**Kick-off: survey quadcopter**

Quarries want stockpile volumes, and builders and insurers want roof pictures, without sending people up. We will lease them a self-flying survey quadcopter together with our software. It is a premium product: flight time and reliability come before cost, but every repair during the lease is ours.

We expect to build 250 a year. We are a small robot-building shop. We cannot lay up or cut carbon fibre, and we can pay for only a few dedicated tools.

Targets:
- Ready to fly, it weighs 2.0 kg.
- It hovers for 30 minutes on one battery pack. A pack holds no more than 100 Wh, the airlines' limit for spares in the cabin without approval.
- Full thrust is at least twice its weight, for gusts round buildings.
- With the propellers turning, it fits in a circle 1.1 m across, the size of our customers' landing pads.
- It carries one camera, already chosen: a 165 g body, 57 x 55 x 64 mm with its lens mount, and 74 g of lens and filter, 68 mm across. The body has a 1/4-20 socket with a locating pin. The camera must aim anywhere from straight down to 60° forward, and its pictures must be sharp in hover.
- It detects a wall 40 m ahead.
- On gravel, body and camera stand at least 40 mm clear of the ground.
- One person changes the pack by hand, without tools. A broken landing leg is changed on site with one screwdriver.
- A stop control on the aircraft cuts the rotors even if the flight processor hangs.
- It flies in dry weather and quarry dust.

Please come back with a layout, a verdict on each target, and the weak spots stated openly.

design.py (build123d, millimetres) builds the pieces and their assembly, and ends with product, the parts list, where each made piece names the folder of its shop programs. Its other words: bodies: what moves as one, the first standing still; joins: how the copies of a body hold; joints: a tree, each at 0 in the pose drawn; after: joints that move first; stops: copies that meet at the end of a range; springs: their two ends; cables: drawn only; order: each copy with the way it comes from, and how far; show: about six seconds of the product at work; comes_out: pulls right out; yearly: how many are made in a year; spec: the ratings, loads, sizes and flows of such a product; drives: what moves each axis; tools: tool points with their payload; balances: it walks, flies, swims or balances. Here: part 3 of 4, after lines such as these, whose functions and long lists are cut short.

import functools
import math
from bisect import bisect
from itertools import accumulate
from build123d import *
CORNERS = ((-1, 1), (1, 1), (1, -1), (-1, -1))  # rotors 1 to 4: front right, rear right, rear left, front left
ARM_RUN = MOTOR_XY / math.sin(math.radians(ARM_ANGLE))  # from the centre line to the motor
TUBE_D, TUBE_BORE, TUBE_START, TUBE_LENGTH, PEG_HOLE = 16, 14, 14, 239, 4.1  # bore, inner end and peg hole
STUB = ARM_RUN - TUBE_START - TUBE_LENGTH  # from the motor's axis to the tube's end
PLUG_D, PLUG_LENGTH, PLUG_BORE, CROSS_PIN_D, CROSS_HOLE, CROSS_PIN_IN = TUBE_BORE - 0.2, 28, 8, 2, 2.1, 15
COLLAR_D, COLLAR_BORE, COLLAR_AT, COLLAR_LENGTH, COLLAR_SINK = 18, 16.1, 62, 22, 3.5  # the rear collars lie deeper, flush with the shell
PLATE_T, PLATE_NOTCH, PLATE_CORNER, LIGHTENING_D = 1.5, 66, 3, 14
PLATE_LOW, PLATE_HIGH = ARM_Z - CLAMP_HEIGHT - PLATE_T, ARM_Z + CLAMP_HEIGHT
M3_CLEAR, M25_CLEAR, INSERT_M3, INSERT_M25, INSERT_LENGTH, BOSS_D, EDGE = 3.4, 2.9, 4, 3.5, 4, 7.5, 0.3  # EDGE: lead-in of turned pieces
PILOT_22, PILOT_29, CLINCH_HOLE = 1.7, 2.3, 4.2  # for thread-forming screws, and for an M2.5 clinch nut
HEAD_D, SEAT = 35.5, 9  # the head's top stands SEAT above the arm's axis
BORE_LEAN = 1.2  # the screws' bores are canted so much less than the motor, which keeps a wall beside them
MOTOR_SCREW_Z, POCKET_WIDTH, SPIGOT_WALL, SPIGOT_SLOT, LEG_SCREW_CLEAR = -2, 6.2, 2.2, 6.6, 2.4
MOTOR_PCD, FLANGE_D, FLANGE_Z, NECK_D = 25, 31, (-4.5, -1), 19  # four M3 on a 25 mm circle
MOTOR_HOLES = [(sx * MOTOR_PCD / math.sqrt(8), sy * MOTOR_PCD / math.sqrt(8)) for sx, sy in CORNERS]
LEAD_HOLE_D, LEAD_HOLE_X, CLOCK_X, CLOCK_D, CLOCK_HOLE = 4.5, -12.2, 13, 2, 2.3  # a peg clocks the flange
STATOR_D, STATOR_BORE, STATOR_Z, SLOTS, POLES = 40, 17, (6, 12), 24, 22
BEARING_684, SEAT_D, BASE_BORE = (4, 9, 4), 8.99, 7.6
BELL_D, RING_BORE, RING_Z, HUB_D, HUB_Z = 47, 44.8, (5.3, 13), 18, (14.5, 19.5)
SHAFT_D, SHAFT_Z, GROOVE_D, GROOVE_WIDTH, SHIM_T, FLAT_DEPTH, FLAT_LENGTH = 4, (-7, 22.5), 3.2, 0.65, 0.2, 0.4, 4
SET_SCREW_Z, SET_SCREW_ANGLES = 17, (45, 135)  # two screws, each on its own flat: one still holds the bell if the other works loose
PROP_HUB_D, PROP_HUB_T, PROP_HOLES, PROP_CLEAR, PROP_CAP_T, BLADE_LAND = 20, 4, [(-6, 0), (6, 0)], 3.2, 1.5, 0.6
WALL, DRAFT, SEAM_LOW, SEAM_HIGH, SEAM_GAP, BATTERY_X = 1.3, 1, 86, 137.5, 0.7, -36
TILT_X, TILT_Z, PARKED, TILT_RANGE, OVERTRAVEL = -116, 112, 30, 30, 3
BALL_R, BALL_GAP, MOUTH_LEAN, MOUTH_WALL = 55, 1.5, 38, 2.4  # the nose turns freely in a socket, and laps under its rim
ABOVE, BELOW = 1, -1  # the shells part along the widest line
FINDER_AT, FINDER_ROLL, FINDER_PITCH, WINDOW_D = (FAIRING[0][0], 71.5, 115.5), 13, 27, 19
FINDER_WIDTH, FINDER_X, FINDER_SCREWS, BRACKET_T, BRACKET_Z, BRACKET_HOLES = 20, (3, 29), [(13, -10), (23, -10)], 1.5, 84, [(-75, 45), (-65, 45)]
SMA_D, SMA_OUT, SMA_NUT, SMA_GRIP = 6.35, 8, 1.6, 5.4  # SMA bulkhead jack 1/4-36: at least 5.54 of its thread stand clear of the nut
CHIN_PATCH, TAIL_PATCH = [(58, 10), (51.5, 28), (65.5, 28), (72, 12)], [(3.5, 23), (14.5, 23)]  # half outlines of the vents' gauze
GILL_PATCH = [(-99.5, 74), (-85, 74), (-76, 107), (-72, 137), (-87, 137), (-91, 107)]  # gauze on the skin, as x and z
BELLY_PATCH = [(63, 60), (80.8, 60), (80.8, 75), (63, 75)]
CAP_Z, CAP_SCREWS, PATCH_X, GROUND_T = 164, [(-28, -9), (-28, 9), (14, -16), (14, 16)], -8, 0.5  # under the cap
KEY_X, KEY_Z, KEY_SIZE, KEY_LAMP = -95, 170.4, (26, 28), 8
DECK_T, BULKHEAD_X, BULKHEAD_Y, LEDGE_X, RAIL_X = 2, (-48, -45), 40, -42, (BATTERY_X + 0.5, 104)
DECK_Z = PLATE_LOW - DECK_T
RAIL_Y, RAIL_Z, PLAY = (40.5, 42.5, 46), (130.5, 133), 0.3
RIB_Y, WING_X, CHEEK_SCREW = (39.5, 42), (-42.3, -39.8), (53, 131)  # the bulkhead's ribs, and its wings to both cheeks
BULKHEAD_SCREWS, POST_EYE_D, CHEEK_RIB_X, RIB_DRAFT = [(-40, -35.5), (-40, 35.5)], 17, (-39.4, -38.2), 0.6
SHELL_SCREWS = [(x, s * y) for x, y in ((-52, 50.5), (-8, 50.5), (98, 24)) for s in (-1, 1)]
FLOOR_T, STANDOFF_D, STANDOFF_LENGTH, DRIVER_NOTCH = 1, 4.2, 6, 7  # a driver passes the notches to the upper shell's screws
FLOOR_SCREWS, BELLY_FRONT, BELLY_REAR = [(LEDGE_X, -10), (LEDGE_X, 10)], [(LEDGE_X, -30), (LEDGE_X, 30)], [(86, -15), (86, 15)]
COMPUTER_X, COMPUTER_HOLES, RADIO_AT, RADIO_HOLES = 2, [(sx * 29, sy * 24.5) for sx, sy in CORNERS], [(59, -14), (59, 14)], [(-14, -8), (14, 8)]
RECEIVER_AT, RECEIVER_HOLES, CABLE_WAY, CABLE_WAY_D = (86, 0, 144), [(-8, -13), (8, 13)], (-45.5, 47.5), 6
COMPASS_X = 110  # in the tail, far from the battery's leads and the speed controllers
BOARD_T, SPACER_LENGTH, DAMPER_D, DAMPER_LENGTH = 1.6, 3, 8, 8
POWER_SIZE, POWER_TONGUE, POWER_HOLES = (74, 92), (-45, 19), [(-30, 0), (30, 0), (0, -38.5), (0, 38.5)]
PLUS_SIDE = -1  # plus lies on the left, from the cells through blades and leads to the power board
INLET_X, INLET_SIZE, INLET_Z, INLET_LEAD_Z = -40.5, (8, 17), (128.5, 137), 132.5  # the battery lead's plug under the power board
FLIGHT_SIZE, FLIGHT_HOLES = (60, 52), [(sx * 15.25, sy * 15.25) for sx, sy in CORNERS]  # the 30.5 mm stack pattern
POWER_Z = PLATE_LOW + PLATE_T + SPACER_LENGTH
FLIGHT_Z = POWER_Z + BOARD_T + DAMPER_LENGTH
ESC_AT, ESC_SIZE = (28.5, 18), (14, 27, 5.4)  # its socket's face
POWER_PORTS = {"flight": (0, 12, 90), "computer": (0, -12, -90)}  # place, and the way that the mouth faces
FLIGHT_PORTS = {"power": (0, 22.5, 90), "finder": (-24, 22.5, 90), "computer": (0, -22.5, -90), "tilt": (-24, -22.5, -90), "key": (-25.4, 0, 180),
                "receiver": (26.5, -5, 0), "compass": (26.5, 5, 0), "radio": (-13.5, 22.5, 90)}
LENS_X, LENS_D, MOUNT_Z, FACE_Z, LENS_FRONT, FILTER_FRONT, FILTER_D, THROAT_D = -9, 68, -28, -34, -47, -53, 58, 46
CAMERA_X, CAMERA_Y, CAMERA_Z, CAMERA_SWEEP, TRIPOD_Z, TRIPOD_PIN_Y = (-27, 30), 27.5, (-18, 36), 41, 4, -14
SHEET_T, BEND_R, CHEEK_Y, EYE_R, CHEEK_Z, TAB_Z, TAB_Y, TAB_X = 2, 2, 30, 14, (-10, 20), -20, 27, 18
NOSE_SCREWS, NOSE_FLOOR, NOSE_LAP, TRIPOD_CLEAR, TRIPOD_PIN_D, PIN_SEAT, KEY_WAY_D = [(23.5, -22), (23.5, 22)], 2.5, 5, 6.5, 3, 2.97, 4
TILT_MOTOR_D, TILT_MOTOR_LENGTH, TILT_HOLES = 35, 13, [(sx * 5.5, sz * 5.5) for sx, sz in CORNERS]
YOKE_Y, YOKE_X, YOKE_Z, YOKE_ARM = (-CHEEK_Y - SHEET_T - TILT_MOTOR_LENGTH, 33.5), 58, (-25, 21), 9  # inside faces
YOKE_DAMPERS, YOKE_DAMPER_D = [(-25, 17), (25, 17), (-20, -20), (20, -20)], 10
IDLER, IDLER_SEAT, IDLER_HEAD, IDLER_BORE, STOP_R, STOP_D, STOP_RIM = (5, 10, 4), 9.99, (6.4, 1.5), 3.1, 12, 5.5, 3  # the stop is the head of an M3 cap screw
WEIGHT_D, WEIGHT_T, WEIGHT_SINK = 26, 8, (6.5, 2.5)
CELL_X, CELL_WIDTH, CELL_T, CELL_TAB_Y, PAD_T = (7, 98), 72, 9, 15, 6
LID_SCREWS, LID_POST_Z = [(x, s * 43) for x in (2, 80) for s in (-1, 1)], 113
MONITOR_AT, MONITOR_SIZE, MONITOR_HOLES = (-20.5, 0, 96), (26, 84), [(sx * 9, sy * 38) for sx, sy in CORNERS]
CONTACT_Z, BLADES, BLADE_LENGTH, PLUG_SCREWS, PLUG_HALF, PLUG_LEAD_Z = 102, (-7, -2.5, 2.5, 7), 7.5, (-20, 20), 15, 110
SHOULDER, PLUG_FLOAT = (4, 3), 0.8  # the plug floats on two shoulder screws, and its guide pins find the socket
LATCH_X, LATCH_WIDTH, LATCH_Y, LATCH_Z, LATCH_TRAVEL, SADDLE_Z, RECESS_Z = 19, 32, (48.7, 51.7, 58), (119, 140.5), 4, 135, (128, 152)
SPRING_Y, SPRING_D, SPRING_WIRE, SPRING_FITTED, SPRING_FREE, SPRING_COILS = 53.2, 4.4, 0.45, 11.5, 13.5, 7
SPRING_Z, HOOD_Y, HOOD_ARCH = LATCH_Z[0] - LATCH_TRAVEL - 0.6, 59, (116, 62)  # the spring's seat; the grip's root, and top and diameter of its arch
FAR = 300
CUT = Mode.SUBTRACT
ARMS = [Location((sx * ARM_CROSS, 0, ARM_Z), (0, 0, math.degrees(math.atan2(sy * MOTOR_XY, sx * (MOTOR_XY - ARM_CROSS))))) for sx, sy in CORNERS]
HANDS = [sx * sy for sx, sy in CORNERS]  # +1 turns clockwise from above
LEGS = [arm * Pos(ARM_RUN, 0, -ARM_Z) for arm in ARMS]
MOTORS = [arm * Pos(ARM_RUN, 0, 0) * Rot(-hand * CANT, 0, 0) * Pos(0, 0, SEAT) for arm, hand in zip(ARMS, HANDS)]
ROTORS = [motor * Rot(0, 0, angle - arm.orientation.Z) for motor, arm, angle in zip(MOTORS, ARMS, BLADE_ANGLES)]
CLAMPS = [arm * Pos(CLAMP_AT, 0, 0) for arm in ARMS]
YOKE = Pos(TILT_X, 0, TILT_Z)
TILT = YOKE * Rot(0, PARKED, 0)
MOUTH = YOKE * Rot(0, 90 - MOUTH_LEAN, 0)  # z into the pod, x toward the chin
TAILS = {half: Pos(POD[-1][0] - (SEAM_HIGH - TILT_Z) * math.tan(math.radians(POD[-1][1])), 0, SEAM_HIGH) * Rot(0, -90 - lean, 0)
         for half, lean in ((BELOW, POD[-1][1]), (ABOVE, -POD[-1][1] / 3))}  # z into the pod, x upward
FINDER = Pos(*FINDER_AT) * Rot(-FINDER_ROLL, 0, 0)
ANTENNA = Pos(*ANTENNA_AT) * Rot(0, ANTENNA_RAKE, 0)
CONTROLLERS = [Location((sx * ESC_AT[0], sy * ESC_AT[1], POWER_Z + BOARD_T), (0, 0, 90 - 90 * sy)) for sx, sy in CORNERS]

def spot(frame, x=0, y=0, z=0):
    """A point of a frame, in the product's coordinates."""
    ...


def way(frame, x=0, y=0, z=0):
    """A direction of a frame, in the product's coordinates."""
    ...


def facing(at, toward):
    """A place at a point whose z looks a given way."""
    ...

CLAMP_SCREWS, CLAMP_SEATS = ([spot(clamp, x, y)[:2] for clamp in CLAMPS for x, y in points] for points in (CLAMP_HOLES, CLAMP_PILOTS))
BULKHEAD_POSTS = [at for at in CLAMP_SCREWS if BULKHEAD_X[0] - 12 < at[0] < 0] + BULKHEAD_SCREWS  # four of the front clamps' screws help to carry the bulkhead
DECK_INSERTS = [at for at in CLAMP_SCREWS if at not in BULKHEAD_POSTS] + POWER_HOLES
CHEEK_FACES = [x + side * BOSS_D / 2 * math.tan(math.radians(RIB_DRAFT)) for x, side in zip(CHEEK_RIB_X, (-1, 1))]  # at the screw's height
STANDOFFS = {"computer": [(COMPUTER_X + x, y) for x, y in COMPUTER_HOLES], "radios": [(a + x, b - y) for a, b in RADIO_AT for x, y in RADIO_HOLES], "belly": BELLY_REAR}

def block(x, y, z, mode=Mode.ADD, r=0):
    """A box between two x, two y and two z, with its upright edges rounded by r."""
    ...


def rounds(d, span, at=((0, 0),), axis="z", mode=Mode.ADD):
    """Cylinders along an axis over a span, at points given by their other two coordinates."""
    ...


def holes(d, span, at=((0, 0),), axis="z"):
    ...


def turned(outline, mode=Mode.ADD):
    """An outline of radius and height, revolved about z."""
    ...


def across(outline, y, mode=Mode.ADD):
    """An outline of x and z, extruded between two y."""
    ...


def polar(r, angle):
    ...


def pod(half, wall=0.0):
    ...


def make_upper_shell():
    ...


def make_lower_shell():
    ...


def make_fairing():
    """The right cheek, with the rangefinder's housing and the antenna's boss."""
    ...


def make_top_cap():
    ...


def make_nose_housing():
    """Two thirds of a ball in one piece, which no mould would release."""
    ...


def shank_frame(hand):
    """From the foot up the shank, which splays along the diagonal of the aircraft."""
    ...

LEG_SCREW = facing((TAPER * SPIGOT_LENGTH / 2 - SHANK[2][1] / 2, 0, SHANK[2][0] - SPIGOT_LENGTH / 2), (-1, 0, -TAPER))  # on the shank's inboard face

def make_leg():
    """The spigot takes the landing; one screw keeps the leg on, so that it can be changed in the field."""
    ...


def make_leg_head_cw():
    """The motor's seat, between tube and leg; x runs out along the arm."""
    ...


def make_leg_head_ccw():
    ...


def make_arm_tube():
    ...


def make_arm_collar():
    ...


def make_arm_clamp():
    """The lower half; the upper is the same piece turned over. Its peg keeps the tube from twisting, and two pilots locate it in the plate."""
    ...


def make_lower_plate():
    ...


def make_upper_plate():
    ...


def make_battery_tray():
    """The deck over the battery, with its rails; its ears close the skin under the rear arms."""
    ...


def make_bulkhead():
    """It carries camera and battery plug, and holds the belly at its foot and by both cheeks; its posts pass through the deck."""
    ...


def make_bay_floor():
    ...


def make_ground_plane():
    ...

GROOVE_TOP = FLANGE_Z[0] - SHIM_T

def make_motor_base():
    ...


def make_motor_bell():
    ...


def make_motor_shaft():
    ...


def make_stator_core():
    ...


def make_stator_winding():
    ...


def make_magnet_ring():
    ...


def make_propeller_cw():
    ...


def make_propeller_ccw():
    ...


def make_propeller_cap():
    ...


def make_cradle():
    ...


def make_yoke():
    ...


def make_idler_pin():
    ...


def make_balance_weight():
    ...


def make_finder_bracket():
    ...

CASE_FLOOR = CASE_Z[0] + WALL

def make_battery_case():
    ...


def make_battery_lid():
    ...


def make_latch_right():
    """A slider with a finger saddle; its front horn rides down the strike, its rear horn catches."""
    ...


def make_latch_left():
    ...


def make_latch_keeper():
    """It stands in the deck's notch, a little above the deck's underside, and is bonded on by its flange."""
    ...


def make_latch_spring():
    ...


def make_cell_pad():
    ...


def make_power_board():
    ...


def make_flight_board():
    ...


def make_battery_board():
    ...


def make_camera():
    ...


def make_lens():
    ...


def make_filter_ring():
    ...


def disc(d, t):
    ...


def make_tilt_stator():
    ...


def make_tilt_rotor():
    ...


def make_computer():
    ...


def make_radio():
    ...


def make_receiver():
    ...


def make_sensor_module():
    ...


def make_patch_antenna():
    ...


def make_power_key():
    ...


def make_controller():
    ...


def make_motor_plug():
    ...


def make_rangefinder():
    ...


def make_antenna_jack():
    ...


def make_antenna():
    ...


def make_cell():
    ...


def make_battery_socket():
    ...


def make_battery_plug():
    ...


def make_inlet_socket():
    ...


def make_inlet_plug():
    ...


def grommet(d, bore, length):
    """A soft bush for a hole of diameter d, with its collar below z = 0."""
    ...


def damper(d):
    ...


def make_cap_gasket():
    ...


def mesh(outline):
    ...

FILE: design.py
def skin_mesh(outline, y):
    """Gauze on the inside of the lower shell's skin, with room for its glue, cut to an outline of x and z."""
    with BuildPart() as patch:
        across(outline, y)
        add(pod(BELOW, WALL + 0.05), mode=Mode.INTERSECT)
        add(pod(BELOW, WALL + 0.35), mode=CUT)
        with Locations(MOUTH):
            block(FAR, FAR, (-FAR, MOUTH_WALL + 1), CUT)
    return patch.part


# ---- Standard parts

def sleeve(bore, d, length):
    with BuildPart() as part:
        rounds(d, (0, length))
        holes(bore, (0, length))
    return part.part


def hex_socket(flats, top, depth):
    add(Solid.extrude(Face(Wire.make_polygon([(*polar(flats / math.sqrt(3), 60 * k), top) for k in range(6)])), (0, 0, -depth)), mode=CUT)


@functools.cache
def screw(d, length, head_d, head_t, top_d):
    with BuildPart() as part:
        turned([(0, -length), (0.38 * d, -length), (d / 2, 0.12 * d - length), (d / 2, 0), (head_d / 2, 0), (head_d / 2, 0.15 * head_t),
                ((2 * head_d + top_d) / 6, 0.6 * head_t), (top_d / 2, head_t), (0, head_t)])
        hex_socket(0.62 * d, head_t, 0.6 * head_t)
    return part.part


def button(d, length):
    return screw(d, length, *{2.5: (4.7, 1.4, 2.2), 3: (5.7, 1.65, 2.6)}[d])


def tapping(d, length):
    return screw(d, length, *{2.2: (4.2, 1.8, 2.8), 2.9: (5.5, 2.4, 3.6)}[d])


def cap_screw(d, length):
    with BuildPart() as part:
        turned([(0, -length), (0.38 * d, -length), (d / 2, 0.12 * d - length), (d / 2, 0), (2.75, 0), (2.75, d - 0.3), (2.5, d), (0, d)])
        hex_socket(2.5, d, 1.6)
    return part.part


def make_shoulder_screw():
    r, top = SHOULDER[0] / 2, SHOULDER[1] + 2.5
    with BuildPart() as part:
        turned([(0, -4), (1.15, -4), (1.5, -3.65), (1.5, 0), (r, 0), (r, SHOULDER[1]), (3.5, SHOULDER[1]), (3.5, top - EDGE), (3.5 - EDGE, top), (0, top)])
        hex_socket(2, top, 1.6)
    return part.part


def make_clinch_nut():
    with BuildPart() as part:
        turned([(1.25, -0.9), (CLINCH_HOLE / 2, -0.9), (CLINCH_HOLE / 2, 0), (3.15, 0), (3.15, 1.5), (1.25, 1.5)])
    return part.part


def make_set_screw():
    with BuildPart() as part:
        turned([(0, -6), (0.95, -6), (1.25, -5.7), (1.25, 0), (0, 0)])
        hex_socket(1.3, 0, 1.5)
    return part.part


def nut(d, flats, t):
    with BuildPart() as part:
        with BuildSketch():
            RegularPolygon(flats / 2, 6, major_radius=False)
            Circle(d / 2, mode=CUT)
        extrude(amount=t)
    return part.part


def insert(d):
    with BuildPart() as part:
        rounds(d + 1, (-INSERT_LENGTH, 0))
        holes(d, (-INSERT_LENGTH, 0))
    return part.part


def dowel(d, length):
    with BuildPart() as part:
        turned([(0, 0), (0.4 * d, 0), (d / 2, 0.1 * d), (d / 2, length - 0.1 * d), (0.4 * d, length), (0, length)])
    return part.part


def make_e_clip():
    with BuildPart() as clip:
        add(sleeve(GROOVE_D, 7, 0.6))
        block((0, 4), 1.35, 1, CUT)
    return clip.part


def make_idler_outer():
    with BuildPart() as outer:
        turned([(3.35, 0), (IDLER[1] / 2, 0), (IDLER[1] / 2, IDLER[2] - 1), (5.8, IDLER[2] - 1), (5.8, IDLER[2]), (3.35, IDLER[2])])
    return outer.part


# ---- Places of the small parts, by their use

UP, DOWN, AFT, AHEAD, RIGHT, LEFT = [0, 0, 1], [0, 0, -1], [1, 0, 0], [-1, 0, 0], [0, 1, 0], [0, -1, 0]
PROP_Z = HUB_Z[1] + PROP_HUB_T / 2
BELLY_Z = SEAM_LOW - STANDOFF_LENGTH
POWER_TOP, FLIGHT_TOP = POWER_Z + BOARD_T, FLIGHT_Z + BOARD_T
IDLER_Y = YOKE_Y[1] + SHEET_T + 1 - IDLER[2]
BEARING_PLACES = [motor * Pos(0, 0, z) for motor in MOTORS for z in (FLANGE_Z[0], STATOR_Z[1] - BEARING_684[2])]
CELL_LEVELS = [CASE_FLOOR + (k + 0.5) * CELL_T for k in range(4)]
THERMISTOR_AT = (CELL_X[0] - 1, 28, CELL_LEVELS[2] - 2)
SHANKS = [place * shank_frame(hand) for place, hand in zip(LEGS, HANDS)]
SIDEWAYS = Rot(-90, 0, 0)  # z along +y


def level(points, z, toward=UP, shift=(0, 0)):
    return [facing((x + shift[0], y + shift[1], z), toward) for x, y in points]


def cheeks(x):
    return [facing((x, side * CHEEK_SCREW[0], CHEEK_SCREW[1]), AFT) for side in (-1, 1)]


SMALL = {
    "Screw M3x25": {"clamps": level(CLAMP_SCREWS, PLATE_HIGH + PLATE_T)},
    "Motor screw": {i: [motor * facing((x, y, MOTOR_SCREW_Z - SEAT), DOWN) for x, y in MOTOR_HOLES] for i, motor in enumerate(MOTORS)},
    "Screw M3x10": {"power": level(POWER_HOLES, POWER_TOP), "idler": [TILT * facing((0, IDLER_Y + IDLER[2] + IDLER_HEAD[1], 0), RIGHT)],
                    "weight": [TILT * Pos(0, 0, CAMERA_Z[1] + WEIGHT_T - WEIGHT_SINK[1])]},
    "Screw M3x8": {"belly": level(BELLY_FRONT, SEAM_LOW - FLOOR_T - 2, DOWN)},
    "Screw M3x6": {"shell": level(SHELL_SCREWS, DECK_Z, DOWN), "floor": level(FLOOR_SCREWS, SEAM_LOW - FLOOR_T, DOWN), "bulkhead": level(BULKHEAD_SCREWS, PLATE_LOW + PLATE_T),
                   "yoke": [facing((BULKHEAD_X[1], y, TILT_Z + z), AFT) for y, z in YOKE_DAMPERS]},
    "Screw M3x5": {"flight": level(FLIGHT_HOLES, FLIGHT_TOP), "cheeks": cheeks(CHEEK_FACES[1])},
    "Propeller screw": {i: [rotor * Pos(x, y, HUB_Z[1] + PROP_HUB_T + PROP_CAP_T) for x, y in PROP_HOLES] for i, rotor in enumerate(ROTORS)},
    "Screw M2.5x6": {"rotor": [TILT * facing((x, -CHEEK_Y, z), RIGHT) for x, z in TILT_HOLES],
                     "stator": [YOKE * facing((x, YOKE_Y[0] - SHEET_T, z), LEFT) for x, z in TILT_HOLES],
                     "nose": [TILT * place for place in level(NOSE_SCREWS, TAB_Z - SHEET_T - NOSE_FLOOR, DOWN)],
                     "finder": [FINDER * facing((x, -FINDER_WIDTH / 2 - BRACKET_T, z), LEFT) for x, z in FINDER_SCREWS],
                     "bracket": level(BRACKET_HOLES, BRACKET_Z + BRACKET_T), "boards": level(STANDOFFS["computer"] + STANDOFFS["radios"], BELLY_Z - BOARD_T, DOWN),
                     "belly": level(BELLY_REAR, BELLY_Z - 2, DOWN)},
    "Tapping screw 2.2": {"cap": level(CAP_SCREWS, CAP_Z - WALL, DOWN), "receiver": level(RECEIVER_HOLES, RECEIVER_AT[2] + BOARD_T, UP, RECEIVER_AT),
                          "monitor": level(MONITOR_HOLES, MONITOR_AT[2] + BOARD_T, UP, MONITOR_AT),
                          **{i: [shank * LEG_SCREW] for i, shank in enumerate(SHANKS)}},
    "Tapping screw 2.9": {"lid": level(LID_SCREWS, LID_POST_Z - 2, DOWN)},
    "Shoulder screw": {"plug": [facing((BULKHEAD_X[1], y, CONTACT_Z), AFT) for y in PLUG_SCREWS]},
    "Nut M3": {"flight": level(FLIGHT_HOLES, POWER_Z, DOWN)},
    "Lock nut": {"cradle": [TILT * facing((0, CHEEK_Y, z), LEFT) for z in (0, -STOP_R)], "yoke": [YOKE * facing((YOKE_X, y, z), AHEAD) for y, z in YOKE_DAMPERS]},
    "Clinch nut": {"nose": [TILT * place for place in level(NOSE_SCREWS, TAB_Z)]},

    "Insert M3": {"deck": level(DECK_INSERTS, PLATE_LOW), "posts": level(BULKHEAD_POSTS, PLATE_LOW), "ledge": level(FLOOR_SCREWS + BELLY_FRONT, SEAM_LOW, DOWN),
                  "plug": [facing((BULKHEAD_X[1], y, CONTACT_Z), AFT) for y in PLUG_SCREWS], "shell": level(SHELL_SCREWS, PLATE_LOW, DOWN), "cheeks": cheeks(CHEEK_FACES[0])},
    "Insert M2.5": {"bracket": level(BRACKET_HOLES, BRACKET_Z)},
    "Standoff": {"floor": level(sum(STANDOFFS.values(), []), SEAM_LOW, DOWN)},
    "Spacer": {"power": level(POWER_HOLES, PLATE_LOW + PLATE_T)},
    "Damper": {"yoke": [YOKE * facing((YOKE_X + SHEET_T, y, z), AFT) for y, z in YOKE_DAMPERS]},
    "Board damper": {"flight": level(FLIGHT_HOLES, POWER_TOP)},
}


def placed(piece, shape):
    return [place * shape for places in SMALL[piece].values() for place in places]


def used(piece, *uses):
    """The copies of a small part that serve these uses."""
    every = [use for use, places in SMALL[piece].items() for _ in places]
    return [f"{piece}-{k + 1}" for k, use in enumerate(every) if use in uses]


def copies(piece, count):
    return [f"{piece}-{k + 1}" for k in range(count)]


if __name__ == "__main__":
    tube, collar, clamp, cross_pin = make_arm_tube(), make_arm_collar(), make_arm_clamp(), dowel(CROSS_PIN_D, TUBE_D)
    leg, head_cw, head_ccw, prop_cw, prop_ccw, prop_cap = make_leg(), make_leg_head_cw(), make_leg_head_ccw(), make_propeller_cw(), make_propeller_ccw(), make_propeller_cap()
    base, bell, shaft, core, winding, magnets = make_motor_base(), make_motor_bell(), make_motor_shaft(), make_stator_core(), make_stator_winding(), make_magnet_ring()
    outer, inner, shim, clip, grub = sleeve(5.7, *BEARING_684[1:]), sleeve(SHAFT_D, 5.6, BEARING_684[2]), sleeve(SHAFT_D, 5.6, SHIM_T), make_e_clip(), make_set_screw()
    esc, plug, radio, cell, keeper, spring, window = make_controller(), make_motor_plug(), make_radio(), make_cell(), make_latch_keeper(), make_latch_spring(), disc(WINDOW_D, 1)
    tube_grommet, lead_grommet = grommet(TUBE_BORE, TUBE_BORE - 1.5, 3), grommet(LEAD_HOLE_D, LEAD_HOLE_D - 1, 4)
    assembly = Compound(children=[
        Location() * make_battery_tray(),  # Battery tray-1
        Location() * make_bulkhead(),  # Bulkhead-1
        Location() * make_upper_shell(),  # Upper shell-1
        Location() * make_lower_shell(),  # Lower shell-1
        Location() * make_fairing(),  # Fairing-1
        Location() * make_top_cap(),  # Top cap-1
        Pos(0, 0, PLATE_LOW) * make_lower_plate(),  # Lower plate-1
        Pos(0, 0, PLATE_HIGH) * make_upper_plate(),  # Upper plate-1
        *[place * Rot(flip, 0, 0) * clamp for flip in (0, 180) for place in CLAMPS],  # Arm clamp
        *[arm * Pos(TUBE_START, 0, 0) * tube for arm in ARMS],  # Arm tube
        *[arm * facing((COLLAR_AT - COLLAR_SINK * (sx > 0), 0, 0), AFT) * collar for arm, (sx, _) in zip(ARMS, CORNERS)],  # Arm collar
        *[arm * Pos(TUBE_START + TUBE_LENGTH - CROSS_PIN_IN, 0, -TUBE_D / 2) * cross_pin for arm in ARMS],  # Cross pin
        *[arm * facing((TUBE_START, 0, 0), AFT) * tube_grommet for arm in ARMS],  # Tube grommet
        *[place * head_ccw for place in LEGS[0::2]],  # Leg head CCW
        *[place * head_cw for place in LEGS[1::2]],  # Leg head CW
        *[shank * leg for shank in SHANKS],  # Leg
        *[motor * base for motor in MOTORS],  # Motor base
        *[motor * Pos(LEAD_HOLE_X, 0, FLANGE_Z[0]) * lead_grommet for motor in MOTORS],  # Lead grommet
        *[motor * core for motor in MOTORS],  # Stator core
        *[motor * winding for motor in MOTORS],  # Stator winding
        *[place * outer for place in BEARING_PLACES],  # Motor bearing outer
        *[place * inner for place in BEARING_PLACES],  # Motor bearing inner
        *[rotor * Rot(0, 0, SET_SCREW_ANGLES[0]) * shaft for rotor in ROTORS],  # Motor shaft
        *[rotor * Pos(0, 0, GROOVE_TOP) * shim for rotor in ROTORS],  # Shim
        *[rotor * Pos(0, 0, GROOVE_TOP - 0.6) * clip for rotor in ROTORS],  # E-clip
        *[rotor * bell for rotor in ROTORS],  # Motor bell
        *[rotor * magnets for rotor in ROTORS],  # Magnet ring
        *[rotor * Rot(0, 0, angle) * facing((SHAFT_D / 2 - FLAT_DEPTH + 6, 0, SET_SCREW_Z), AFT) * grub for rotor in ROTORS for angle in SET_SCREW_ANGLES],  # Set screw
        *[rotor * Pos(0, 0, PROP_Z) * prop_ccw for rotor in ROTORS[0::2]],  # Propeller CCW
        *[rotor * Pos(0, 0, PROP_Z) * prop_cw for rotor in ROTORS[1::2]],  # Propeller CW
        *[rotor * Pos(0, 0, HUB_Z[1] + PROP_HUB_T) * prop_cap for rotor in ROTORS],  # Propeller cap
        Pos(0, 0, POWER_Z) * make_power_board(),  # Power board-1
        *[place * esc for place in CONTROLLERS],  # Speed controller
        *[place * plug for place in CONTROLLERS],  # Motor plug
        Pos(INLET_X, 0, 0) * make_inlet_socket(),  # Inlet socket-1
        Pos(INLET_X, 0, 0) * make_inlet_plug(),  # Inlet plug-1
        Pos(0, 0, FLIGHT_Z) * make_flight_board(),  # Flight board-1
        Pos(*RECEIVER_AT) * make_receiver(),  # Satellite receiver-1
        Pos(0, 0, CAP_Z) * make_ground_plane(),  # Ground plane-1
        Pos(PATCH_X, 0, CAP_Z + GROUND_T) * make_patch_antenna(),  # Satellite antenna-1
        Location((COMPASS_X, 0, PLATE_LOW), (0, 0, 180)) * make_sensor_module(),  # Compass-1
        Pos(KEY_X, 0, KEY_Z) * make_power_key(),  # Power key-1
        Pos(0, 0, SEAM_LOW - FLOOR_T) * make_bay_floor(),  # Bay floor-1
        Location((COMPUTER_X, 0, BELLY_Z), (180, 0, 0)) * make_computer(),  # Computer-1
        Location((*RADIO_AT[0], BELLY_Z), (180, 0, 0)) * radio,  # Upload radio-1
        Location((*RADIO_AT[1], BELLY_Z), (180, 0, 0)) * radio,  # Command radio-1
        ANTENNA * make_antenna_jack(),  # Antenna jack-1
        ANTENNA * Pos(0, 0, -SMA_NUT) * nut(SMA_D, 8, SMA_NUT),  # Antenna nut-1
        ANTENNA * make_antenna(),  # Antenna-1
        FINDER * make_rangefinder(),  # Rangefinder-1
        Location() * make_finder_bracket(),  # Rangefinder bracket-1
        *[FINDER * facing((0, 0, side * FINDER_PITCH / 2), AFT) * window for side in (-1, 1)],  # Rangefinder window
        MOUTH * Pos(0, 0, MOUTH_WALL) * mesh(CHIN_PATCH),  # Chin mesh-1
        Location() * skin_mesh(GILL_PATCH, (-65, -30)),  # Gill mesh-1
        Location() * skin_mesh(BELLY_PATCH, 13.5),  # Belly mesh-1
        TAILS[ABOVE] * Pos(0, 0, WALL) * mesh(TAIL_PATCH),  # Tail mesh-1
        Location() * make_cap_gasket(),  # Cap gasket-1
        YOKE * make_yoke(),  # Yoke-1
        YOKE * Pos(0, YOKE_Y[0], 0) * SIDEWAYS * make_tilt_stator(),  # Tilt motor stator-1
        TILT * Pos(0, YOKE_Y[0], 0) * SIDEWAYS * make_tilt_rotor(),  # Tilt motor rotor-1
        YOKE * Pos(0, IDLER_Y, 0) * SIDEWAYS * make_idler_outer(),  # Idler bearing outer-1
        TILT * Pos(0, IDLER_Y, 0) * SIDEWAYS * sleeve(IDLER[0], 6.6, IDLER[2]),  # Idler bearing inner-1
        TILT * Pos(0, CHEEK_Y + SHEET_T, 0) * SIDEWAYS * make_idler_pin(),  # Idler pin-1
        TILT * Pos(0, CHEEK_Y + SHEET_T, -STOP_R) * SIDEWAYS * cap_screw(3, 4),  # Stop screw-1
        TILT * make_cradle(),  # Cradle-1
        TILT * make_camera(),  # Camera-1
        TILT * facing((CAMERA_X[1] + SHEET_T, 0, TRIPOD_Z), AFT) * screw(6.35, 7, 11, 3, 7),  # Tripod screw-1
        TILT * facing((CAMERA_X[1] + SHEET_T, TRIPOD_PIN_Y, TRIPOD_Z), AHEAD) * dowel(TRIPOD_PIN_D, 6),  # Camera pin-1
        TILT * Pos(CAMERA_X[1] + SHEET_T, 16, TRIPOD_Z) * Rot(0, 90, 0) * Rot(0, 0, 180) * make_sensor_module(),  # Camera gyro-1
        TILT * Pos(0, 0, CAMERA_Z[1]) * make_balance_weight(),  # Balance weight-1
        TILT * make_nose_housing(),  # Nose housing-1
        TILT * Pos(LENS_X, 0, 0) * make_lens(),  # Lens-1
        TILT * Pos(LENS_X, 0, 0) * make_filter_ring(),  # Filter rim-1
        TILT * Pos(LENS_X, 0, FILTER_FRONT + 2) * disc(FILTER_D - 4, 1.5),  # Filter glass-1
        Pos(BULKHEAD_X[1], 0, CONTACT_Z) * make_battery_plug(),  # Battery plug-1
        *[Location((LATCH_X, 0, 0), (0, 0, turn)) * keeper for turn in (180, 0)],  # Latch keeper
        Location() * make_battery_case(),  # Battery case-1
        Location() * make_battery_lid(),  # Battery lid-1
        *[Pos(0, 0, z) * cell for z in CELL_LEVELS],  # Cell
        Pos(sum(CELL_X) / 2, 0, CASE_FLOOR + 4 * CELL_T) * make_cell_pad(),  # Cell pad-1
        Pos(*THERMISTOR_AT) * dowel(2, 4),  # Thermistor-1
        Pos(*MONITOR_AT) * make_battery_board(),  # Battery board-1
        Pos(BATTERY_X, 0, CONTACT_Z) * make_battery_socket(),  # Battery socket-1
        Pos(LATCH_X, 0, 0) * make_latch_left(),  # Latch left-1
        Pos(LATCH_X, 0, 0) * make_latch_right(),  # Latch right-1
        *[Pos(LATCH_X, side * SPRING_Y, SPRING_Z) * spring for side in (-1, 1)],  # Latch spring
        *placed("Screw M3x25", button(3, 25)),  # Screw M3x25
        *placed("Motor screw", button(3, 10)),  # Motor screw
        *placed("Screw M3x10", button(3, 10)),  # Screw M3x10
        *placed("Screw M3x8", button(3, 8)),  # Screw M3x8
        *placed("Screw M3x6", button(3, 6)),  # Screw M3x6
        *placed("Screw M3x5", button(3, 5)),  # Screw M3x5
        *placed("Propeller screw", cap_screw(3, 10)),  # Propeller screw
        *placed("Screw M2.5x6", button(2.5, 6)),  # Screw M2.5x6
        *placed("Tapping screw 2.2", tapping(2.2, 6.5)),  # Tapping screw 2.2
        *placed("Tapping screw 2.9", tapping(2.9, 9.5)),  # Tapping screw 2.9
        *placed("Nut M3", nut(3, 5.5, 2.4)),  # Nut M3
        *placed("Lock nut", nut(3, 5.5, 1.5)),  # Lock nut
        *placed("Clinch nut", make_clinch_nut()),  # Clinch nut
        *placed("Shoulder screw", make_shoulder_screw()),  # Shoulder screw
        *placed("Insert M3", insert(3)),  # Insert M3
        *placed("Insert M2.5", insert(2.5)),  # Insert M2.5
        *placed("Standoff", sleeve(2.5, STANDOFF_D, STANDOFF_LENGTH)),  # Standoff
        *placed("Spacer", sleeve(3.2, 6, SPACER_LENGTH)),  # Spacer
        *placed("Damper", damper(YOKE_DAMPER_D)),  # Damper
        *placed("Board damper", damper(DAMPER_D)),  # Board damper
    ])


# ---- The product

WHITE, PAINTED, BLACK, ANODISED, GREY = "#e9e6df plastic", "#e9e6df paint", "#15171a plastic", "black anodised", "#3c3d40 plastic"
ROTOR_NAMES = ("front right rotor", "rear right rotor", "rear left rotor", "front left rotor")
HEAD_COPIES, PROP_COPIES = ([f"{piece} {hand}-{k}" for k in (1, 2) for hand in ("CCW", "CW")] for piece in ("Leg head", "Propeller"))


def made(folder, material, finish):
    return {"folder": folder, "material": material, "finish": finish}


def unit(name, grams, finish, material=None, threads=()):
    return {"bought": name, "grams": grams, "finish": finish, **({"material": material} if material else {}), **({"threads": list(threads)} if threads else {})}


def stainless(name):
    """A standard part in black-oxidised stainless steel, which neither rusts nor draws the compass."""
    return {"bought": name, "material": "stainless steel 304", "finish": "blackened steel"}


def thread(d, pitch, start, end, male=False):
    return {"male": male, "d": d, "pitch": pitch, "from": list(start), "to": list(end)}


def put(names, toward=None, travel=20, **words):
    return {"put": [names] if isinstance(names, str) else names, **({"from": toward, "travel": travel} if toward else {}), **words}


def group(name, *steps):
    return {"group": name, "steps": list(steps)}


def scaled(direction, length):
    return [round(v * length, 3) for v in direction]


def arm_steps(i):
    """One motor is built whole, then its arm. The shaft takes its lower bearing first, so that an anvil backs each inner ring as the shaft goes in."""
    n, motor = i + 1, MOTORS[i]
    up, down, inboard = way(motor, z=1), way(motor, z=-1), way(ARMS[i], x=-1)
    bearing = lambda k: [f"Motor bearing outer-{2 * i + k}", f"Motor bearing inner-{2 * i + k}"]
    return [group(f"bell {n}", put(f"Motor bell-{n}"), put(f"Magnet ring-{n}", down, 10)),
            group(f"spindle {n}", put(bearing(1)), put(f"Motor shaft-{n}", up, 8), put(f"Shim-{n}", down, 5), put(f"E-clip-{n}", way(ROTORS[i], x=-1), 20)),
            group(f"motor {n}", put(f"Motor base-{n}"), put(f"Lead grommet-{n}", down, 6), put(bearing(2), up, 6), put(f"@spindle {n}", down, 32),
                  put([f"Stator core-{n}", f"Stator winding-{n}"], up), put(f"@bell {n}", up),
                  *(put(f"Set screw-{2 * i + k + 1}", way(ROTORS[i], *polar(1, angle)), 25) for k, angle in enumerate(SET_SCREW_ANGLES))),
            group(f"arm {n}", put(HEAD_COPIES[i]), put(f"Arm tube-{n}", inboard, 32), put(f"Cross pin-{n}", UP), put(f"Arm collar-{n}", inboard, 75),
                  put(f"Tube grommet-{n}", inboard, 6), put(f"@motor {n}", up, 12),
                  put(used("Motor screw", i), path=[scaled(down, 10), way(motor * Rot(HANDS[i] * BORE_LEAN, 0, 0), z=-50)]), put(f"Leg-{n}", way(SHANKS[i], z=-1)),
                  put(used("Tapping screw 2.2", i), way(SHANKS[i] * LEG_SCREW, z=1), 10))]


def propeller_steps(i):
    up = way(MOTORS[i], z=1)
    return [put(PROP_COPIES[i], up), put(f"Propeller cap-{i + 1}", up, 10), put(used("Propeller screw", i), up, 15)]


def cable(d, colour, *points, body="frame"):
    """Each point is a place and a direction; a third item names another body."""
    return {"d": d, "finish": f"{colour} rubber", "through": [[p[2] if len(p) > 2 else body, [round(v, 2) for v in p[0]],
                                                               [round(v, 4) for v in Vector(*p[1]).normalized()]] for p in points]}


def on(frame, at, toward, *body):
    return (spot(frame, *at), way(frame, *toward), *body)


def phase_leads(i):
    """Three 20 AWG leads from the plug, down the tube, past the cross pin and up through the motor's flange.
    Their crimped contacts pass that way one by one, and click into the plug's housing afterwards."""
    (sx, sy), hand, arm, motor, leads = CORNERS[i], HANDS[i], ARMS[i], MOTORS[i], []
    for k, (t, z) in enumerate(((2.1, -0.6), (2.1, -2.3), (-2.1, -1.5))):
        x = ESC_AT[0] + 3 - 3 * k
        a, b = polar(0.9, (120, 0, 240)[k])
        leads.append(cable(1.5, "black", ((sx * x, sy * (ESC_AT[1] - 6), POWER_TOP + 3.7), (0, -sy, 0)),
                           ((sx * (x + 7), sy * (5 - 2 * k), POWER_TOP + 3.7), (sx, 0, 0)), on(arm, (TUBE_START + 3, hand * t, z), AFT),
                           on(arm, (ARM_RUN - STUB - PLUG_LENGTH - 2, hand * t, z), AFT), on(arm, (ARM_RUN - STUB - 1, hand * t, z), AFT),
                           on(motor, (LEAD_HOLE_X + a, hand * b, FLANGE_Z[0] + 1), UP), on(motor, (LEAD_HOLE_X + a, hand * b, STATOR_Z[0] - 0.9), UP)))
    return leads


def battery_lead(side, colour):
    """A half circle of 12 AWG silicone wire, which leaves the plug free to float."""
    y, r = INLET_SIZE[1] / 2 - 1, (INLET_LEAD_Z - PLUG_LEAD_Z) / 2
    arc = [(polar(r, angle), polar(1, angle + 90)) for angle in range(-90, 91, 45)]
    return cable(3.5, colour, *(((INLET_X, side * (y + out), PLUG_LEAD_Z + r + up), (0, side * dy, dz)) for (out, up), (dy, dz) in arc))


def port(ports, name, top):
    """The mouth of a socket on a board, and the way out of it."""
    x, y, angle = ports[name]
    dx, dy = polar(1, angle)
    return (x + 2.5 * dx, y + 2.5 * dy, top + 1), (dx, dy, 0)


def down_the_bay(side, dx, dy, z):
    """Through the deck beside the bulkhead, down to a height."""
    x, y = CABLE_WAY[0] + dx, side * (CABLE_WAY[1] + dy)
    return ((x, y, PLATE_LOW + 1), DOWN), ((x, y, z), DOWN)


MONITOR, TAB_END, MONITOR_TOP, SOCKET_Z = Pos(*MONITOR_AT), CELL_X[0] - 4, MONITOR_AT[2] + BOARD_T, BELLY_Z - BOARD_T - 2
DAMPER_THREADS = [thread(3, 0.5, (0, 0, 0), (0, 0, -4), True), thread(3, 0.5, (0, 0, DAMPER_LENGTH), (0, 0, DAMPER_LENGTH - 4))]
LINKS = [((TAB_END - 3.5, side * CELL_TAB_Y, (CELL_LEVELS[k] + CELL_LEVELS[k + 1]) / 2), k) for k, side in enumerate((1, -1, 1))]

product = {
    "name": "Survey quadcopter",
    "yearly": 250,
    "pieces": {
        "Upper shell": made("upper_shell", "ASA", WHITE),
        "Lower shell": made("lower_shell", "ASA", WHITE),
        "Fairing": made("fairing", "PA12", PAINTED),
        "Battery case": made("battery_case", "PC-ABS V0", WHITE),
        "Nose housing": made("nose_housing", "PA12", PAINTED),
        "Top cap": made("top_cap", "PA12", PAINTED),
        "Battery tray": made("battery_tray", "PA12", WHITE),
        "Bulkhead": made("bulkhead", "PA12", WHITE),
        "Battery lid": made("battery_lid", "PA12", WHITE),
        "Latch left": made("latch_left", "PA12", GREY),
        "Latch right": made("latch_right", "PA12", GREY),
        "Latch keeper": made("latch_keeper", "PA12", GREY),
        "Latch spring": made("latch_spring", "stainless steel 304", "stainless steel"),
        "Cell pad": made("cell_pad", "foam", "dark grey foam"),
        "Leg": made("leg", "PA6-GF30", BLACK),
        "Leg head CW": made("leg_head_cw", "PA12", BLACK),
        "Leg head CCW": made("leg_head_ccw", "PA12", BLACK),
        "Arm collar": made("arm_collar", "aluminium 6061-T6", "#74767b paint"),
        "Arm clamp": made("arm_clamp", "PA6-GF30", BLACK),
        "Lower plate": made("lower_plate", "aluminium 7075-T6", ANODISED),
        "Upper plate": made("upper_plate", "aluminium 7075-T6", ANODISED),
        "Motor base": made("motor_base", "aluminium 6061-T6", ANODISED),
        "Motor bell": made("motor_bell", "aluminium 7075-T6", ANODISED),
        "Motor shaft": made("motor_shaft", "stainless steel 420", "stainless steel"),
        "Propeller cap": made("propeller_cap", "aluminium 6061-T6", ANODISED),
        "Yoke": made("yoke", "aluminium 5052-H32", "aluminium"),
        "Cradle": made("cradle", "aluminium 5052-H32", "aluminium"),
        "Idler pin": made("idler_pin", "stainless steel 303", "stainless steel"),
        "Balance weight": made("balance_weight", "brass C360", "brass"),
        "Rangefinder bracket": made("finder_bracket", "aluminium 5052-H32", "aluminium"),
        "Bay floor": made("bay_floor", "aluminium 5052-H32", "aluminium"),
        "Ground plane": made("ground_plane", "aluminium 5052-H32", "aluminium"),
        "Power board": made("power_board", "FR4", "green plastic"),
        "Flight board": made("flight_board", "FR4", "green plastic"),
        "Battery board": made("battery_board", "FR4", "green plastic"),
        "Arm tube": unit("roll-wrapped carbon fibre tube 16 x 14, 100 GPa, supplied cut to 239 and cross-drilled", 17.5, BLACK),
        **{f"Propeller {hand}": unit(f"balanced carbon fibre propeller 15 x 5 inch, {name}, rated 30 N", 21, "#2b2d31 plastic")
           for hand, name in (("CW", "clockwise"), ("CCW", "anticlockwise"))},
        "Stator core": unit("wound brushless motor stator 4006, 24 slots, 400 rpm/V, 14.8 V 14 A", 22, "blackened steel", "electrical steel M270-35A"),
        "Stator winding": unit("wound brushless motor stator 4006, 24 slots, 400 rpm/V, 14.8 V 14 A", 11, "copper", "copper"),
        "Magnet ring": unit("outer rotor ring 4006 with 22 NdFeB magnets", 18, "#17181a paint"),
        "Motor bearing outer": {"bought": "BEARING 684"},
        "Motor bearing inner": {"bought": "BEARING 684"},
        "Shim": unit("shim washer 4 x 5.6 x 0.2", 0.02, "brass", "brass C260"),
        "E-clip": {"bought": "DIN6799 3.2"},
        "Set screw": stainless("ISO4026 M2.5x6"),
        "Cross pin": stainless("ISO2338 2x16"),
        "Stop screw": stainless("ISO4762 M3x4"),
        "Camera pin": {"bought": "ISO2338 3x6"},
        "Speed controller": unit("brushless speed controller module, sensorless, 30 A, 4 cells, with three-pole socket", 5, "#1d2a44 plastic"),
        "Motor plug": unit("keyed three-pole motor plug, 30 A", 1.2, "yellow plastic"),
        "Satellite receiver": unit("dual-band GNSS receiver module, 5 V 0.6 W", 6, "#1d2a44 plastic"),
        "Satellite antenna": unit("stacked L1/L2 patch antenna 25 x 25 x 8", 14, "#c9b79a plastic"),
        "Compass": unit("three-axis magnetometer module, 5 V 0.01 W", 0.6, "#1d2a44 plastic"),
        "Camera gyro": unit("six-axis inertial sensor module, 3.3 V 0.01 W", 0.6, "#1d2a44 plastic"),
        "Power key": unit("self-adhesive membrane key switch 24 V 20 mA, with status LED", 1, "#e9e6df plastic"),
        "Computer": unit("single-board computer 65 x 56 with 128 GB storage, 5 V 3 W", 26, "#1f5c34 plastic"),
        "Upload radio": unit("Wi-Fi radio module with printed antenna, 5 V 1 W", 5, "#1d2a44 plastic"),
        "Command radio": unit("900 MHz telemetry radio module, 5 V 1 W", 5, "#1d2a44 plastic"),
        "Antenna jack": unit("SMA bulkhead jack 1/4-36 with coaxial pigtail", 3, "brass", "brass C360", [thread(SMA_D, 0.706, (0, 0, 2), (0, 0, -SMA_OUT), True)]),
        "Antenna nut": unit("thin nut 1/4-36", 0.4, "brass", "brass C360", [thread(SMA_D, 0.706, (0, 0, 0), (0, 0, SMA_NUT))]),
        "Antenna": unit("900 MHz stub antenna with SMA plug", 6, BLACK, None, [thread(SMA_D, 0.706, (0, 0, SMA_GRIP - SMA_OUT), (0, 0, -SMA_OUT))]),
        "Rangefinder": unit("laser rangefinder module, 50 m, 5 V 0.7 W", 24, BLACK, None,
                            [thread(2.5, 0.45, (x, -FINDER_WIDTH / 2, z), (x, 6 - FINDER_WIDTH / 2, z)) for x, z in FINDER_SCREWS]),
        "Rangefinder window": unit("infrared-pass window 19 x 1", 0.4, "#0c0c0e plastic", "acrylic"),
        "Chin mesh": unit("self-adhesive polyester vent mesh 56 x 20", 0.2, "#4a4038 plastic", "fabric"),
        "Gill mesh": unit("self-adhesive polyester vent mesh 62 x 24", 0.2, "#4a4038 plastic", "fabric"),
        "Belly mesh": unit("self-adhesive polyester vent mesh 27 x 18", 0.1, "#4a4038 plastic", "fabric"),
        "Tail mesh": unit("self-adhesive polyester vent mesh 46 x 12", 0.1, "#4a4038 plastic", "fabric"),
        "Cap gasket": unit("self-adhesive closed-cell foam strip 2 x 1, 260 long", 0.1, "#dedbd4 foam", "foam"),
        "Tilt motor stator": unit("brushless gimbal motor 35 x 13 with bearings, angle sensor and driver, 14.8 V 1 A", 24, ANODISED, None,
                                  [thread(2.5, 0.45, (x, y, 0), (x, y, 5)) for x, y in TILT_HOLES]),
        "Tilt motor rotor": unit("brushless gimbal motor 35 x 13 with bearings, angle sensor and driver, 14.8 V 1 A", 16, ANODISED, None,
                                 [thread(2.5, 0.45, (x, y, TILT_MOTOR_LENGTH), (x, y, TILT_MOTOR_LENGTH - 4.8)) for x, y in TILT_HOLES]),
        "Idler bearing outer": unit("flanged ball bearing MF105ZZ 5 x 10 x 4", 1, "steel", "bearing steel 100Cr6"),
        "Idler bearing inner": unit("flanged ball bearing MF105ZZ 5 x 10 x 4", 0.4, "steel", "bearing steel 100Cr6"),
        "Camera": unit("20 megapixel camera body without screen, 23 x 15 mm sensor, 8 V 2.5 W", 165, BLACK, None,
                       [thread(6.35, 1.27, (CAMERA_X[1], 0, TRIPOD_Z), (CAMERA_X[1] - 6.5, 0, TRIPOD_Z)), thread(3, 0.5, (0, 0, CAMERA_Z[1]), (0, 0, CAMERA_Z[1] - 6))]),
        "Lens": unit("16 mm f/2.8 bayonet lens", 60, "#8d9097 paint", None, [thread(FILTER_D, 0.75, (0, 0, LENS_FRONT), (0, 0, LENS_FRONT + 3))]),
        "Filter rim": unit("protective filter M58 x 0.75", 6, ANODISED, None, [thread(FILTER_D, 0.75, (0, 0, LENS_FRONT), (0, 0, LENS_FRONT + 2.2), True)]),
        "Filter glass": unit("protective filter M58 x 0.75", 8, "#0b1114 paint", "glass"),
        "Tripod screw": unit("camera screw 1/4-20 x 7", 3, "stainless steel", "stainless steel 304", [thread(6.35, 1.27, (0, 0, 0), (0, 0, -7), True)]),
        "Cell": unit("lithium-polymer pouch cell 3.7 V 6600 mAh 10C, 91 x 72 x 9", 119, "aluminium"),
        "Thermistor": unit("NTC thermistor bead 10 kohm with lead", 0.1, BLACK),
        "Battery plug": unit("polarised four-blade battery plug with two signal contacts and guide pins, floating panel mount, 60 A", 8, BLACK),
        "Battery socket": unit("polarised four-blade battery socket with two signal contacts, board mount, 60 A", 6, BLACK),
        "Inlet socket": unit("keyed two-pole power socket with two signal contacts, board mount, 60 A", 2.5, "yellow plastic"),
        "Inlet plug": unit("keyed two-pole power plug with two signal contacts, 60 A", 3, "yellow plastic"),
        "Damper": unit("silicone vibration mount 10 x 8, 70 Shore A, M3 stud and socket", 1.7, "#3d6fb0 rubber", None, DAMPER_THREADS),
        "Board damper": unit("silicone gel vibration mount 8 x 8, 0.2 N/mm, M3 stud and socket", 1.2, "#3d6fb0 rubber", None, DAMPER_THREADS),
        "Tube grommet": unit("EPDM cable bush for a 14 mm hole", 0.15, "black rubber", "rubber EPDM"),
        "Lead grommet": unit("silicone cable bush for a 4.5 mm hole", 0.03, "black rubber", "silicone"),
        "Spacer": unit("nylon spacer 3.2 x 6 x 3", 0.07, "white plastic", "PA6"),
        "Standoff": {"bought": "STANDOFF M2.5x6"},
        **{f"Screw {size}": stainless(f"ISO7380 {size}") for size in ("M3x25", "M3x10", "M3x8", "M3x6", "M3x5", "M2.5x6")},
        "Motor screw": stainless("ISO7380 M3x10"),
        "Propeller screw": stainless("ISO4762 M3x10"),
        "Shoulder screw": unit("shoulder screw 4 x 3, thread M3 x 4", 1.2, "stainless steel", "stainless steel 303", [thread(3, 0.5, (0, 0, 0), (0, 0, -4), True)]),
        "Tapping screw 2.2": stainless("TAPPING 2.2x6.5"),
        "Tapping screw 2.9": {"bought": "TAPPING 2.9x9.5"},
        "Nut M3": stainless("ISO4032 M3"),
        "Lock nut": stainless("ISO4035 M3"),
        "Clinch nut": {"bought": "CLINCH M2.5"},
        "Insert M3": {"bought": "INSERT M3x4"},
        "Insert M2.5": {"bought": "INSERT M2.5x4"},
    },
    "bodies": {
        "frame": ["Battery tray-1"],
        **{name: [*(f"{piece}-{i + 1}" for piece in ("Motor shaft", "Shim", "E-clip", "Motor bell", "Magnet ring", "Propeller cap")), PROP_COPIES[i],
                  *(f"{piece}-{2 * i + k}" for piece in ("Motor bearing inner", "Set screw") for k in (1, 2)), *used("Propeller screw", i)] for i, name in enumerate(ROTOR_NAMES)},
        "camera": ["Cradle-1", "Camera-1", "Lens-1", "Filter rim-1", "Filter glass-1", "Nose housing-1", "Tripod screw-1", "Camera pin-1", "Camera gyro-1",
                   "Balance weight-1", "Tilt motor rotor-1", "Idler pin-1", "Idler bearing inner-1", "Stop screw-1", *used("Screw M3x10", "idler", "weight"),
                   *used("Screw M2.5x6", "rotor", "nose"), *used("Lock nut", "cradle"), *used("Clinch nut", "nose")],
        "battery": ["Battery case-1", "Battery lid-1", *copies("Cell", 4), "Cell pad-1", "Thermistor-1", "Battery board-1", "Battery socket-1",
                    *copies("Latch spring", 2), *used("Tapping screw 2.2", "monitor"), *used("Tapping screw 2.9", "lid")],
        "left latch": ["Latch left-1"], "right latch": ["Latch right-1"],
    },
    "joins": [
        *(join for i, n in enumerate(range(1, 5)) for join in (
            [HEAD_COPIES[i], f"Arm tube-{n}", "glue"], [f"Cross pin-{n}", HEAD_COPIES[i], "glue"],
            [f"Arm collar-{n}", f"Arm tube-{n}", "glue"], [f"Tube grommet-{n}", f"Arm tube-{n}", "glue"], [f"Lead grommet-{n}", f"Motor base-{n}", "glue"],
            [f"Stator core-{n}", f"Motor base-{n}", "glue"], [f"Magnet ring-{n}", f"Motor bell-{n}", "glue"], [f"Speed controller-{n}", "Power board-1", "solder"])),
        # The plugs are held by their sprung contacts and pull out by hand
        *([f"Motor plug-{n}", f"Speed controller-{n}", "press"] for n in range(1, 5)), ["Inlet plug-1", "Inlet socket-1", "press"],
        *([f"Motor bearing outer-{k + 1}", f"Motor base-{k // 2 + 1}", "press"] for k in range(8)),
        ["Idler bearing outer-1", "Yoke-1", "press"], ["Camera pin-1", "Cradle-1", "press"],
        # The inner rings are push fits, shut in by clip, shim and bell, or by the pin's head
        *([f"Motor bearing inner-{k + 1}", f"Motor shaft-{k // 2 + 1}", "press"] for k in range(8)), ["Idler bearing inner-1", "Idler pin-1", "press"],
        # The inserts are knurled and melted in; standoffs and clinch nuts lock in the sheet by their undercut
        *([name, "Battery tray-1", "press"] for name in used("Insert M3", "deck")),
        *([name, "Bulkhead-1", "press"] for name in used("Insert M3", "posts", "ledge", "plug", "cheeks")),
        *([name, "Upper shell-1", "press"] for name in used("Insert M3", "shell")),
        *([name, "Fairing-1", "press"] for name in used("Insert M2.5", "bracket")),
        *([name, "Bay floor-1", "press"] for name in used("Standoff", "floor")),
        *([name, "Cradle-1", "press"] for name in used("Clinch nut", "nose")),
        *([name, "Upper shell-1", "glue"] for name in ("Power key-1", "Tail mesh-1", "Cap gasket-1")),
        *([name, "Lower shell-1", "glue"] for name in ("Chin mesh-1", "Gill mesh-1", "Belly mesh-1", "Fairing-1")),
        *([name, "Fairing-1", "glue"] for name in copies("Rangefinder window", 2)),
        *([name, "Battery tray-1", "glue"] for name in ("Compass-1", *copies("Latch keeper", 2))),
        *([name, "Power board-1", "glue"] for name in used("Spacer", "power")),
        ["Inlet socket-1", "Power board-1", "solder"], ["Battery socket-1", "Battery board-1", "solder"], ["Thermistor-1", "Cell-3", "glue"],
        # Double-sided tape
        ["Satellite antenna-1", "Ground plane-1", "glue"], ["Camera gyro-1", "Cradle-1", "glue"], ["Cell-1", "Battery case-1", "glue"],
        *([f"Cell-{k + 1}", f"Cell-{k}", "glue"] for k in (1, 2, 3)), ["Cell pad-1", "Cell-4", "glue"],
    ],
    "joints": [
        *({"name": name, "type": "hinge", "on": "frame", "moves": name, "at": spot(motor), "axis": way(motor, z=-hand)}
          for name, motor, hand in zip(ROTOR_NAMES, MOTORS, HANDS)),
        {"name": "camera tilt", "type": "hinge", "on": "frame", "moves": "camera", "at": spot(YOKE), "axis": RIGHT, "range": [-TILT_RANGE, TILT_RANGE]},
        {"name": "battery", "type": "slide", "on": "frame", "moves": "battery", "at": [0, 0, RAIL_Z[1]], "axis": AFT, "range": [0, 165], "comes_out": True,
         "after": {"left latch": LATCH_TRAVEL, "right latch": LATCH_TRAVEL}},
        *({"name": f"{name} latch", "type": "slide", "on": "battery", "moves": f"{name} latch", "at": [LATCH_X, side * SPRING_Y, SADDLE_Z], "axis": DOWN,
           "range": [0, LATCH_TRAVEL]}
          for name, side in (("left", -1), ("right", 1))),
    ],
    # The camera's range is the controller's; the stop screw meets the ends of the yoke's slot 3 degrees beyond it
    "stops": [{"joint": "battery", "at": 0, "between": ["Battery case-1", "Bulkhead-1"]},
              *({"joint": f"{name} latch", "at": at, "between": [f"Latch {name}-1", "Battery lid-1"]} for name in ("left", "right") for at in (0, LATCH_TRAVEL))],
    "springs": [{"copy": f"Latch spring-{k + 1}", "from": ["battery", [LATCH_X, side * SPRING_Y, SPRING_Z]],
                 "to": [f"{name} latch", [LATCH_X, side * SPRING_Y, SPRING_Z + SPRING_FITTED]]}
                for k, (name, side) in enumerate((("left", -1), ("right", 1)))],

    # 400 rpm/V is 0.024 N m/A: 5 A gives the rated torque and 10.5 A the peak; hover takes 0.10 N m; 5,500 rpm is 33,000 degrees a second
    "drives": [*({"joint": name, "by": [f"Stator core-{i + 1}", f"Magnet ring-{i + 1}"], "rated": 0.12, "peak": 0.25, "speed": 33000}
                 for i, name in enumerate(ROTOR_NAMES)),
               {"joint": "camera tilt", "by": ["Tilt motor stator-1", "Tilt motor rotor-1"], "rated": 0.05, "peak": 0.1, "speed": 120}],
    "tools": [{"on": "Lens-1", "at": spot(TILT, LENS_X, 0, LENS_FRONT), "payload_kg": 0}],  # the camera is the only payload
    "balances": True,
    # Rails
    #   14.8 V, 13 A in hover, 45 A peak: four cells > sleeved copper straps 10 x 0.5 > battery board (fuses, monitor, main switches, thermistor) > blades > two 12 AWG leads
    #     > inlet plug > power board. The main switches are open while the pack is out, so the blades mate dead
    #   5 V, 2 A: converter on the power board > flight board and computer;  8 V, 0.5 A: second converter > computer's lead > camera;  3.3 V, 0.2 A: regulator on the flight board
    # Loads
    #   Rotors 1 to 4: a 30 A sensorless controller each on the power board, three 20 AWG leads in the tube; commands by the ribbon from the flight board. No brakes or encoders
    #   Tilt motor: its own driver and angle sensor, 14.8 V and serial line from the flight board, along the yoke's left arm; camera gyro by the camera's flat cable
    #   Rangefinder, satellite receiver, compass, command radio, computer: a lead each from the flight board; upload radio from the computer; both antennas by coaxial leads
    #   Power and stop key: by ribbon, inlet and signal contact to the battery board. A short press boots the monitor, which closes the main switches; held for a second it
    #     trips the monitor's override, which opens them and so cuts every drive, whatever the flight processor does
    #   Battery data: cell voltages, current and temperature by an optocoupler and the second signal contact to the flight board, which lands before the pack's protection acts
    #   Lost command link: the flight board holds position, flies home and lands, and stops the rotors only on the ground. If it hangs, its watchdog restarts it
    # Every lead to a shell has a loop, so that it is plugged in while the shell is still open
    "cables": [
        *(lead for i in range(4) for lead in phase_leads(i)),
        *(battery_lead(side, colour) for side, colour in ((PLUS_SIDE, "red"), (-PLUS_SIDE, "black"))),
        *(cable(1, "grey", ((INLET_X, side, PLUG_LEAD_Z + 2.2), UP), ((INLET_X, side * 3.5, (PLUG_LEAD_Z + 2.2 + INLET_Z[0]) / 2), UP), ((INLET_X, side, INLET_Z[0]), UP))
          for side in (-1, 1)),
        cable(1, "grey", port(POWER_PORTS, "flight", POWER_TOP), ((0, 28, POWER_TOP + 1), RIGHT), ((0, 32.8, POWER_TOP + 5.8), UP), ((0, 28, FLIGHT_TOP + 1), LEFT),
              (port(FLIGHT_PORTS, "power", FLIGHT_TOP)[0], LEFT)),
        cable(1.8, "red", port(POWER_PORTS, "computer", POWER_TOP), ((0, -30, 149), LEFT), ((-16, -45.8, 150), (-1, -0.2, 0)), ((-35, -47, 149), AHEAD),
              *down_the_bay(-1, 1.3, -0.9, 92), ((-37, -37, SOCKET_Z + 1), (0.4, 1, -0.3)), ((-27, -19, SOCKET_Z), (0.4, 1, 0))),
        cable(1.5, "grey", port(FLIGHT_PORTS, "computer", FLIGHT_TOP), ((-16, -44, 154.5), (-1, -0.3, 0)), ((-35, -46.5, 153), (-1, 0, -0.2)),
              *down_the_bay(-1, -1, -1.2, 90), ((-36.5, -39, SOCKET_Z - 3), (0.3, 1, 0)), ((-36, -22, SOCKET_Z - 2), (0, 1, 0.1)), ((-29, -13, SOCKET_Z), AFT)),
        cable(1.5, "black", port(FLIGHT_PORTS, "tilt", FLIGHT_TOP), ((-35, -46, 155), (-0.8, -0.6, -0.3)), *down_the_bay(-1, -0.3, 0.8, 127), ((-58, -46, 116), AHEAD),
              ((-84, -43, 129), AHEAD), on(YOKE, (15.4, YOKE_Y[0] + 2.2, 12), (-0.79, 0, -0.62))),
        cable(1.5, "black", port(FLIGHT_PORTS, "finder", FLIGHT_TOP), ((-35, 45, 155), (-0.8, 0.6, -0.3)), *down_the_bay(1, -1, -0.5, 99), ((-53, 48, 92), AHEAD),
              ((-60, 49, 99), UP), ((-62, 51.5, 119), UP), on(FINDER, (FINDER_X[1] - 4.5, -FINDER_WIDTH / 2 - 3, 8), RIGHT)),
        cable(1.5, "grey", port(FLIGHT_PORTS, "radio", FLIGHT_TOP), ((-24, 44, 154), (-1, 0.4, -0.1)), ((-35, 47, 152), (-1, 0, -0.3)), *down_the_bay(1, 1.3, -0.5, 91),
              ((-34, 45, 81), AFT), ((27, 33, 80), AFT), ((36, 22, SOCKET_Z), LEFT), ((RADIO_AT[1][0] - 16, RADIO_AT[1][1], SOCKET_Z), AFT)),
        cable(0.5, "grey", port(FLIGHT_PORTS, "key", FLIGHT_TOP), ((-70, 0, 156.5), AHEAD), ((-73, 0, 159), UP), ((-70, 0, 161.5), AFT), ((-46, 0, 161.5), AFT),
              ((-43.5, 0, 164), UP), ((-46, 0, 166.5), AHEAD), ((KEY_X + 12.5, 0, 166.5), AHEAD), ((KEY_X + 9.5, 0, KEY_Z), UP)),
        *(cable(1, colour, on(Pos(0, dy, 0), *port(FLIGHT_PORTS, "receiver", FLIGHT_TOP)), ((50, dy - 1.2, 155), AFT), ((60, dy - 1.2, 153), (1, 0, -0.4)),
                ((RECEIVER_AT[0] - 11, dy - 4.5, RECEIVER_AT[2] + 3.3), AFT)) for dy, colour in ((-0.6, "grey"), (0.6, "black"))),
        cable(0.8, "grey", port(FLIGHT_PORTS, "compass", FLIGHT_TOP), ((50, 1.5, 156), AFT), ((66, 1.2, 155), AFT), ((95, 0, 151.5), AFT), ((100, 0, 146.5), DOWN),
              ((COMPASS_X - 5.5, 0, PLATE_LOW + 2.3), AFT)),
        cable(1.1, "black", ((0, 0, CAP_Z + GROUND_T), DOWN), ((5, 0, 160), AFT), ((42, 0, 161.6), AFT), ((70, -2, 161.6), AFT), ((100, -6, 157), AFT), ((109, 3, 155), RIGHT),
              ((100, 12.5, 152), AHEAD), ((83, 12.5, 148.5), AHEAD), ((RECEIVER_AT[0] - 9.5, 6, RECEIVER_AT[2] + 2.5), LEFT)),
        cable(1.5, "grey", ((COMPUTER_X + 31, RADIO_AT[0][1], SOCKET_Z), AFT), ((RADIO_AT[0][0] - 16, RADIO_AT[0][1], SOCKET_Z), AFT)),
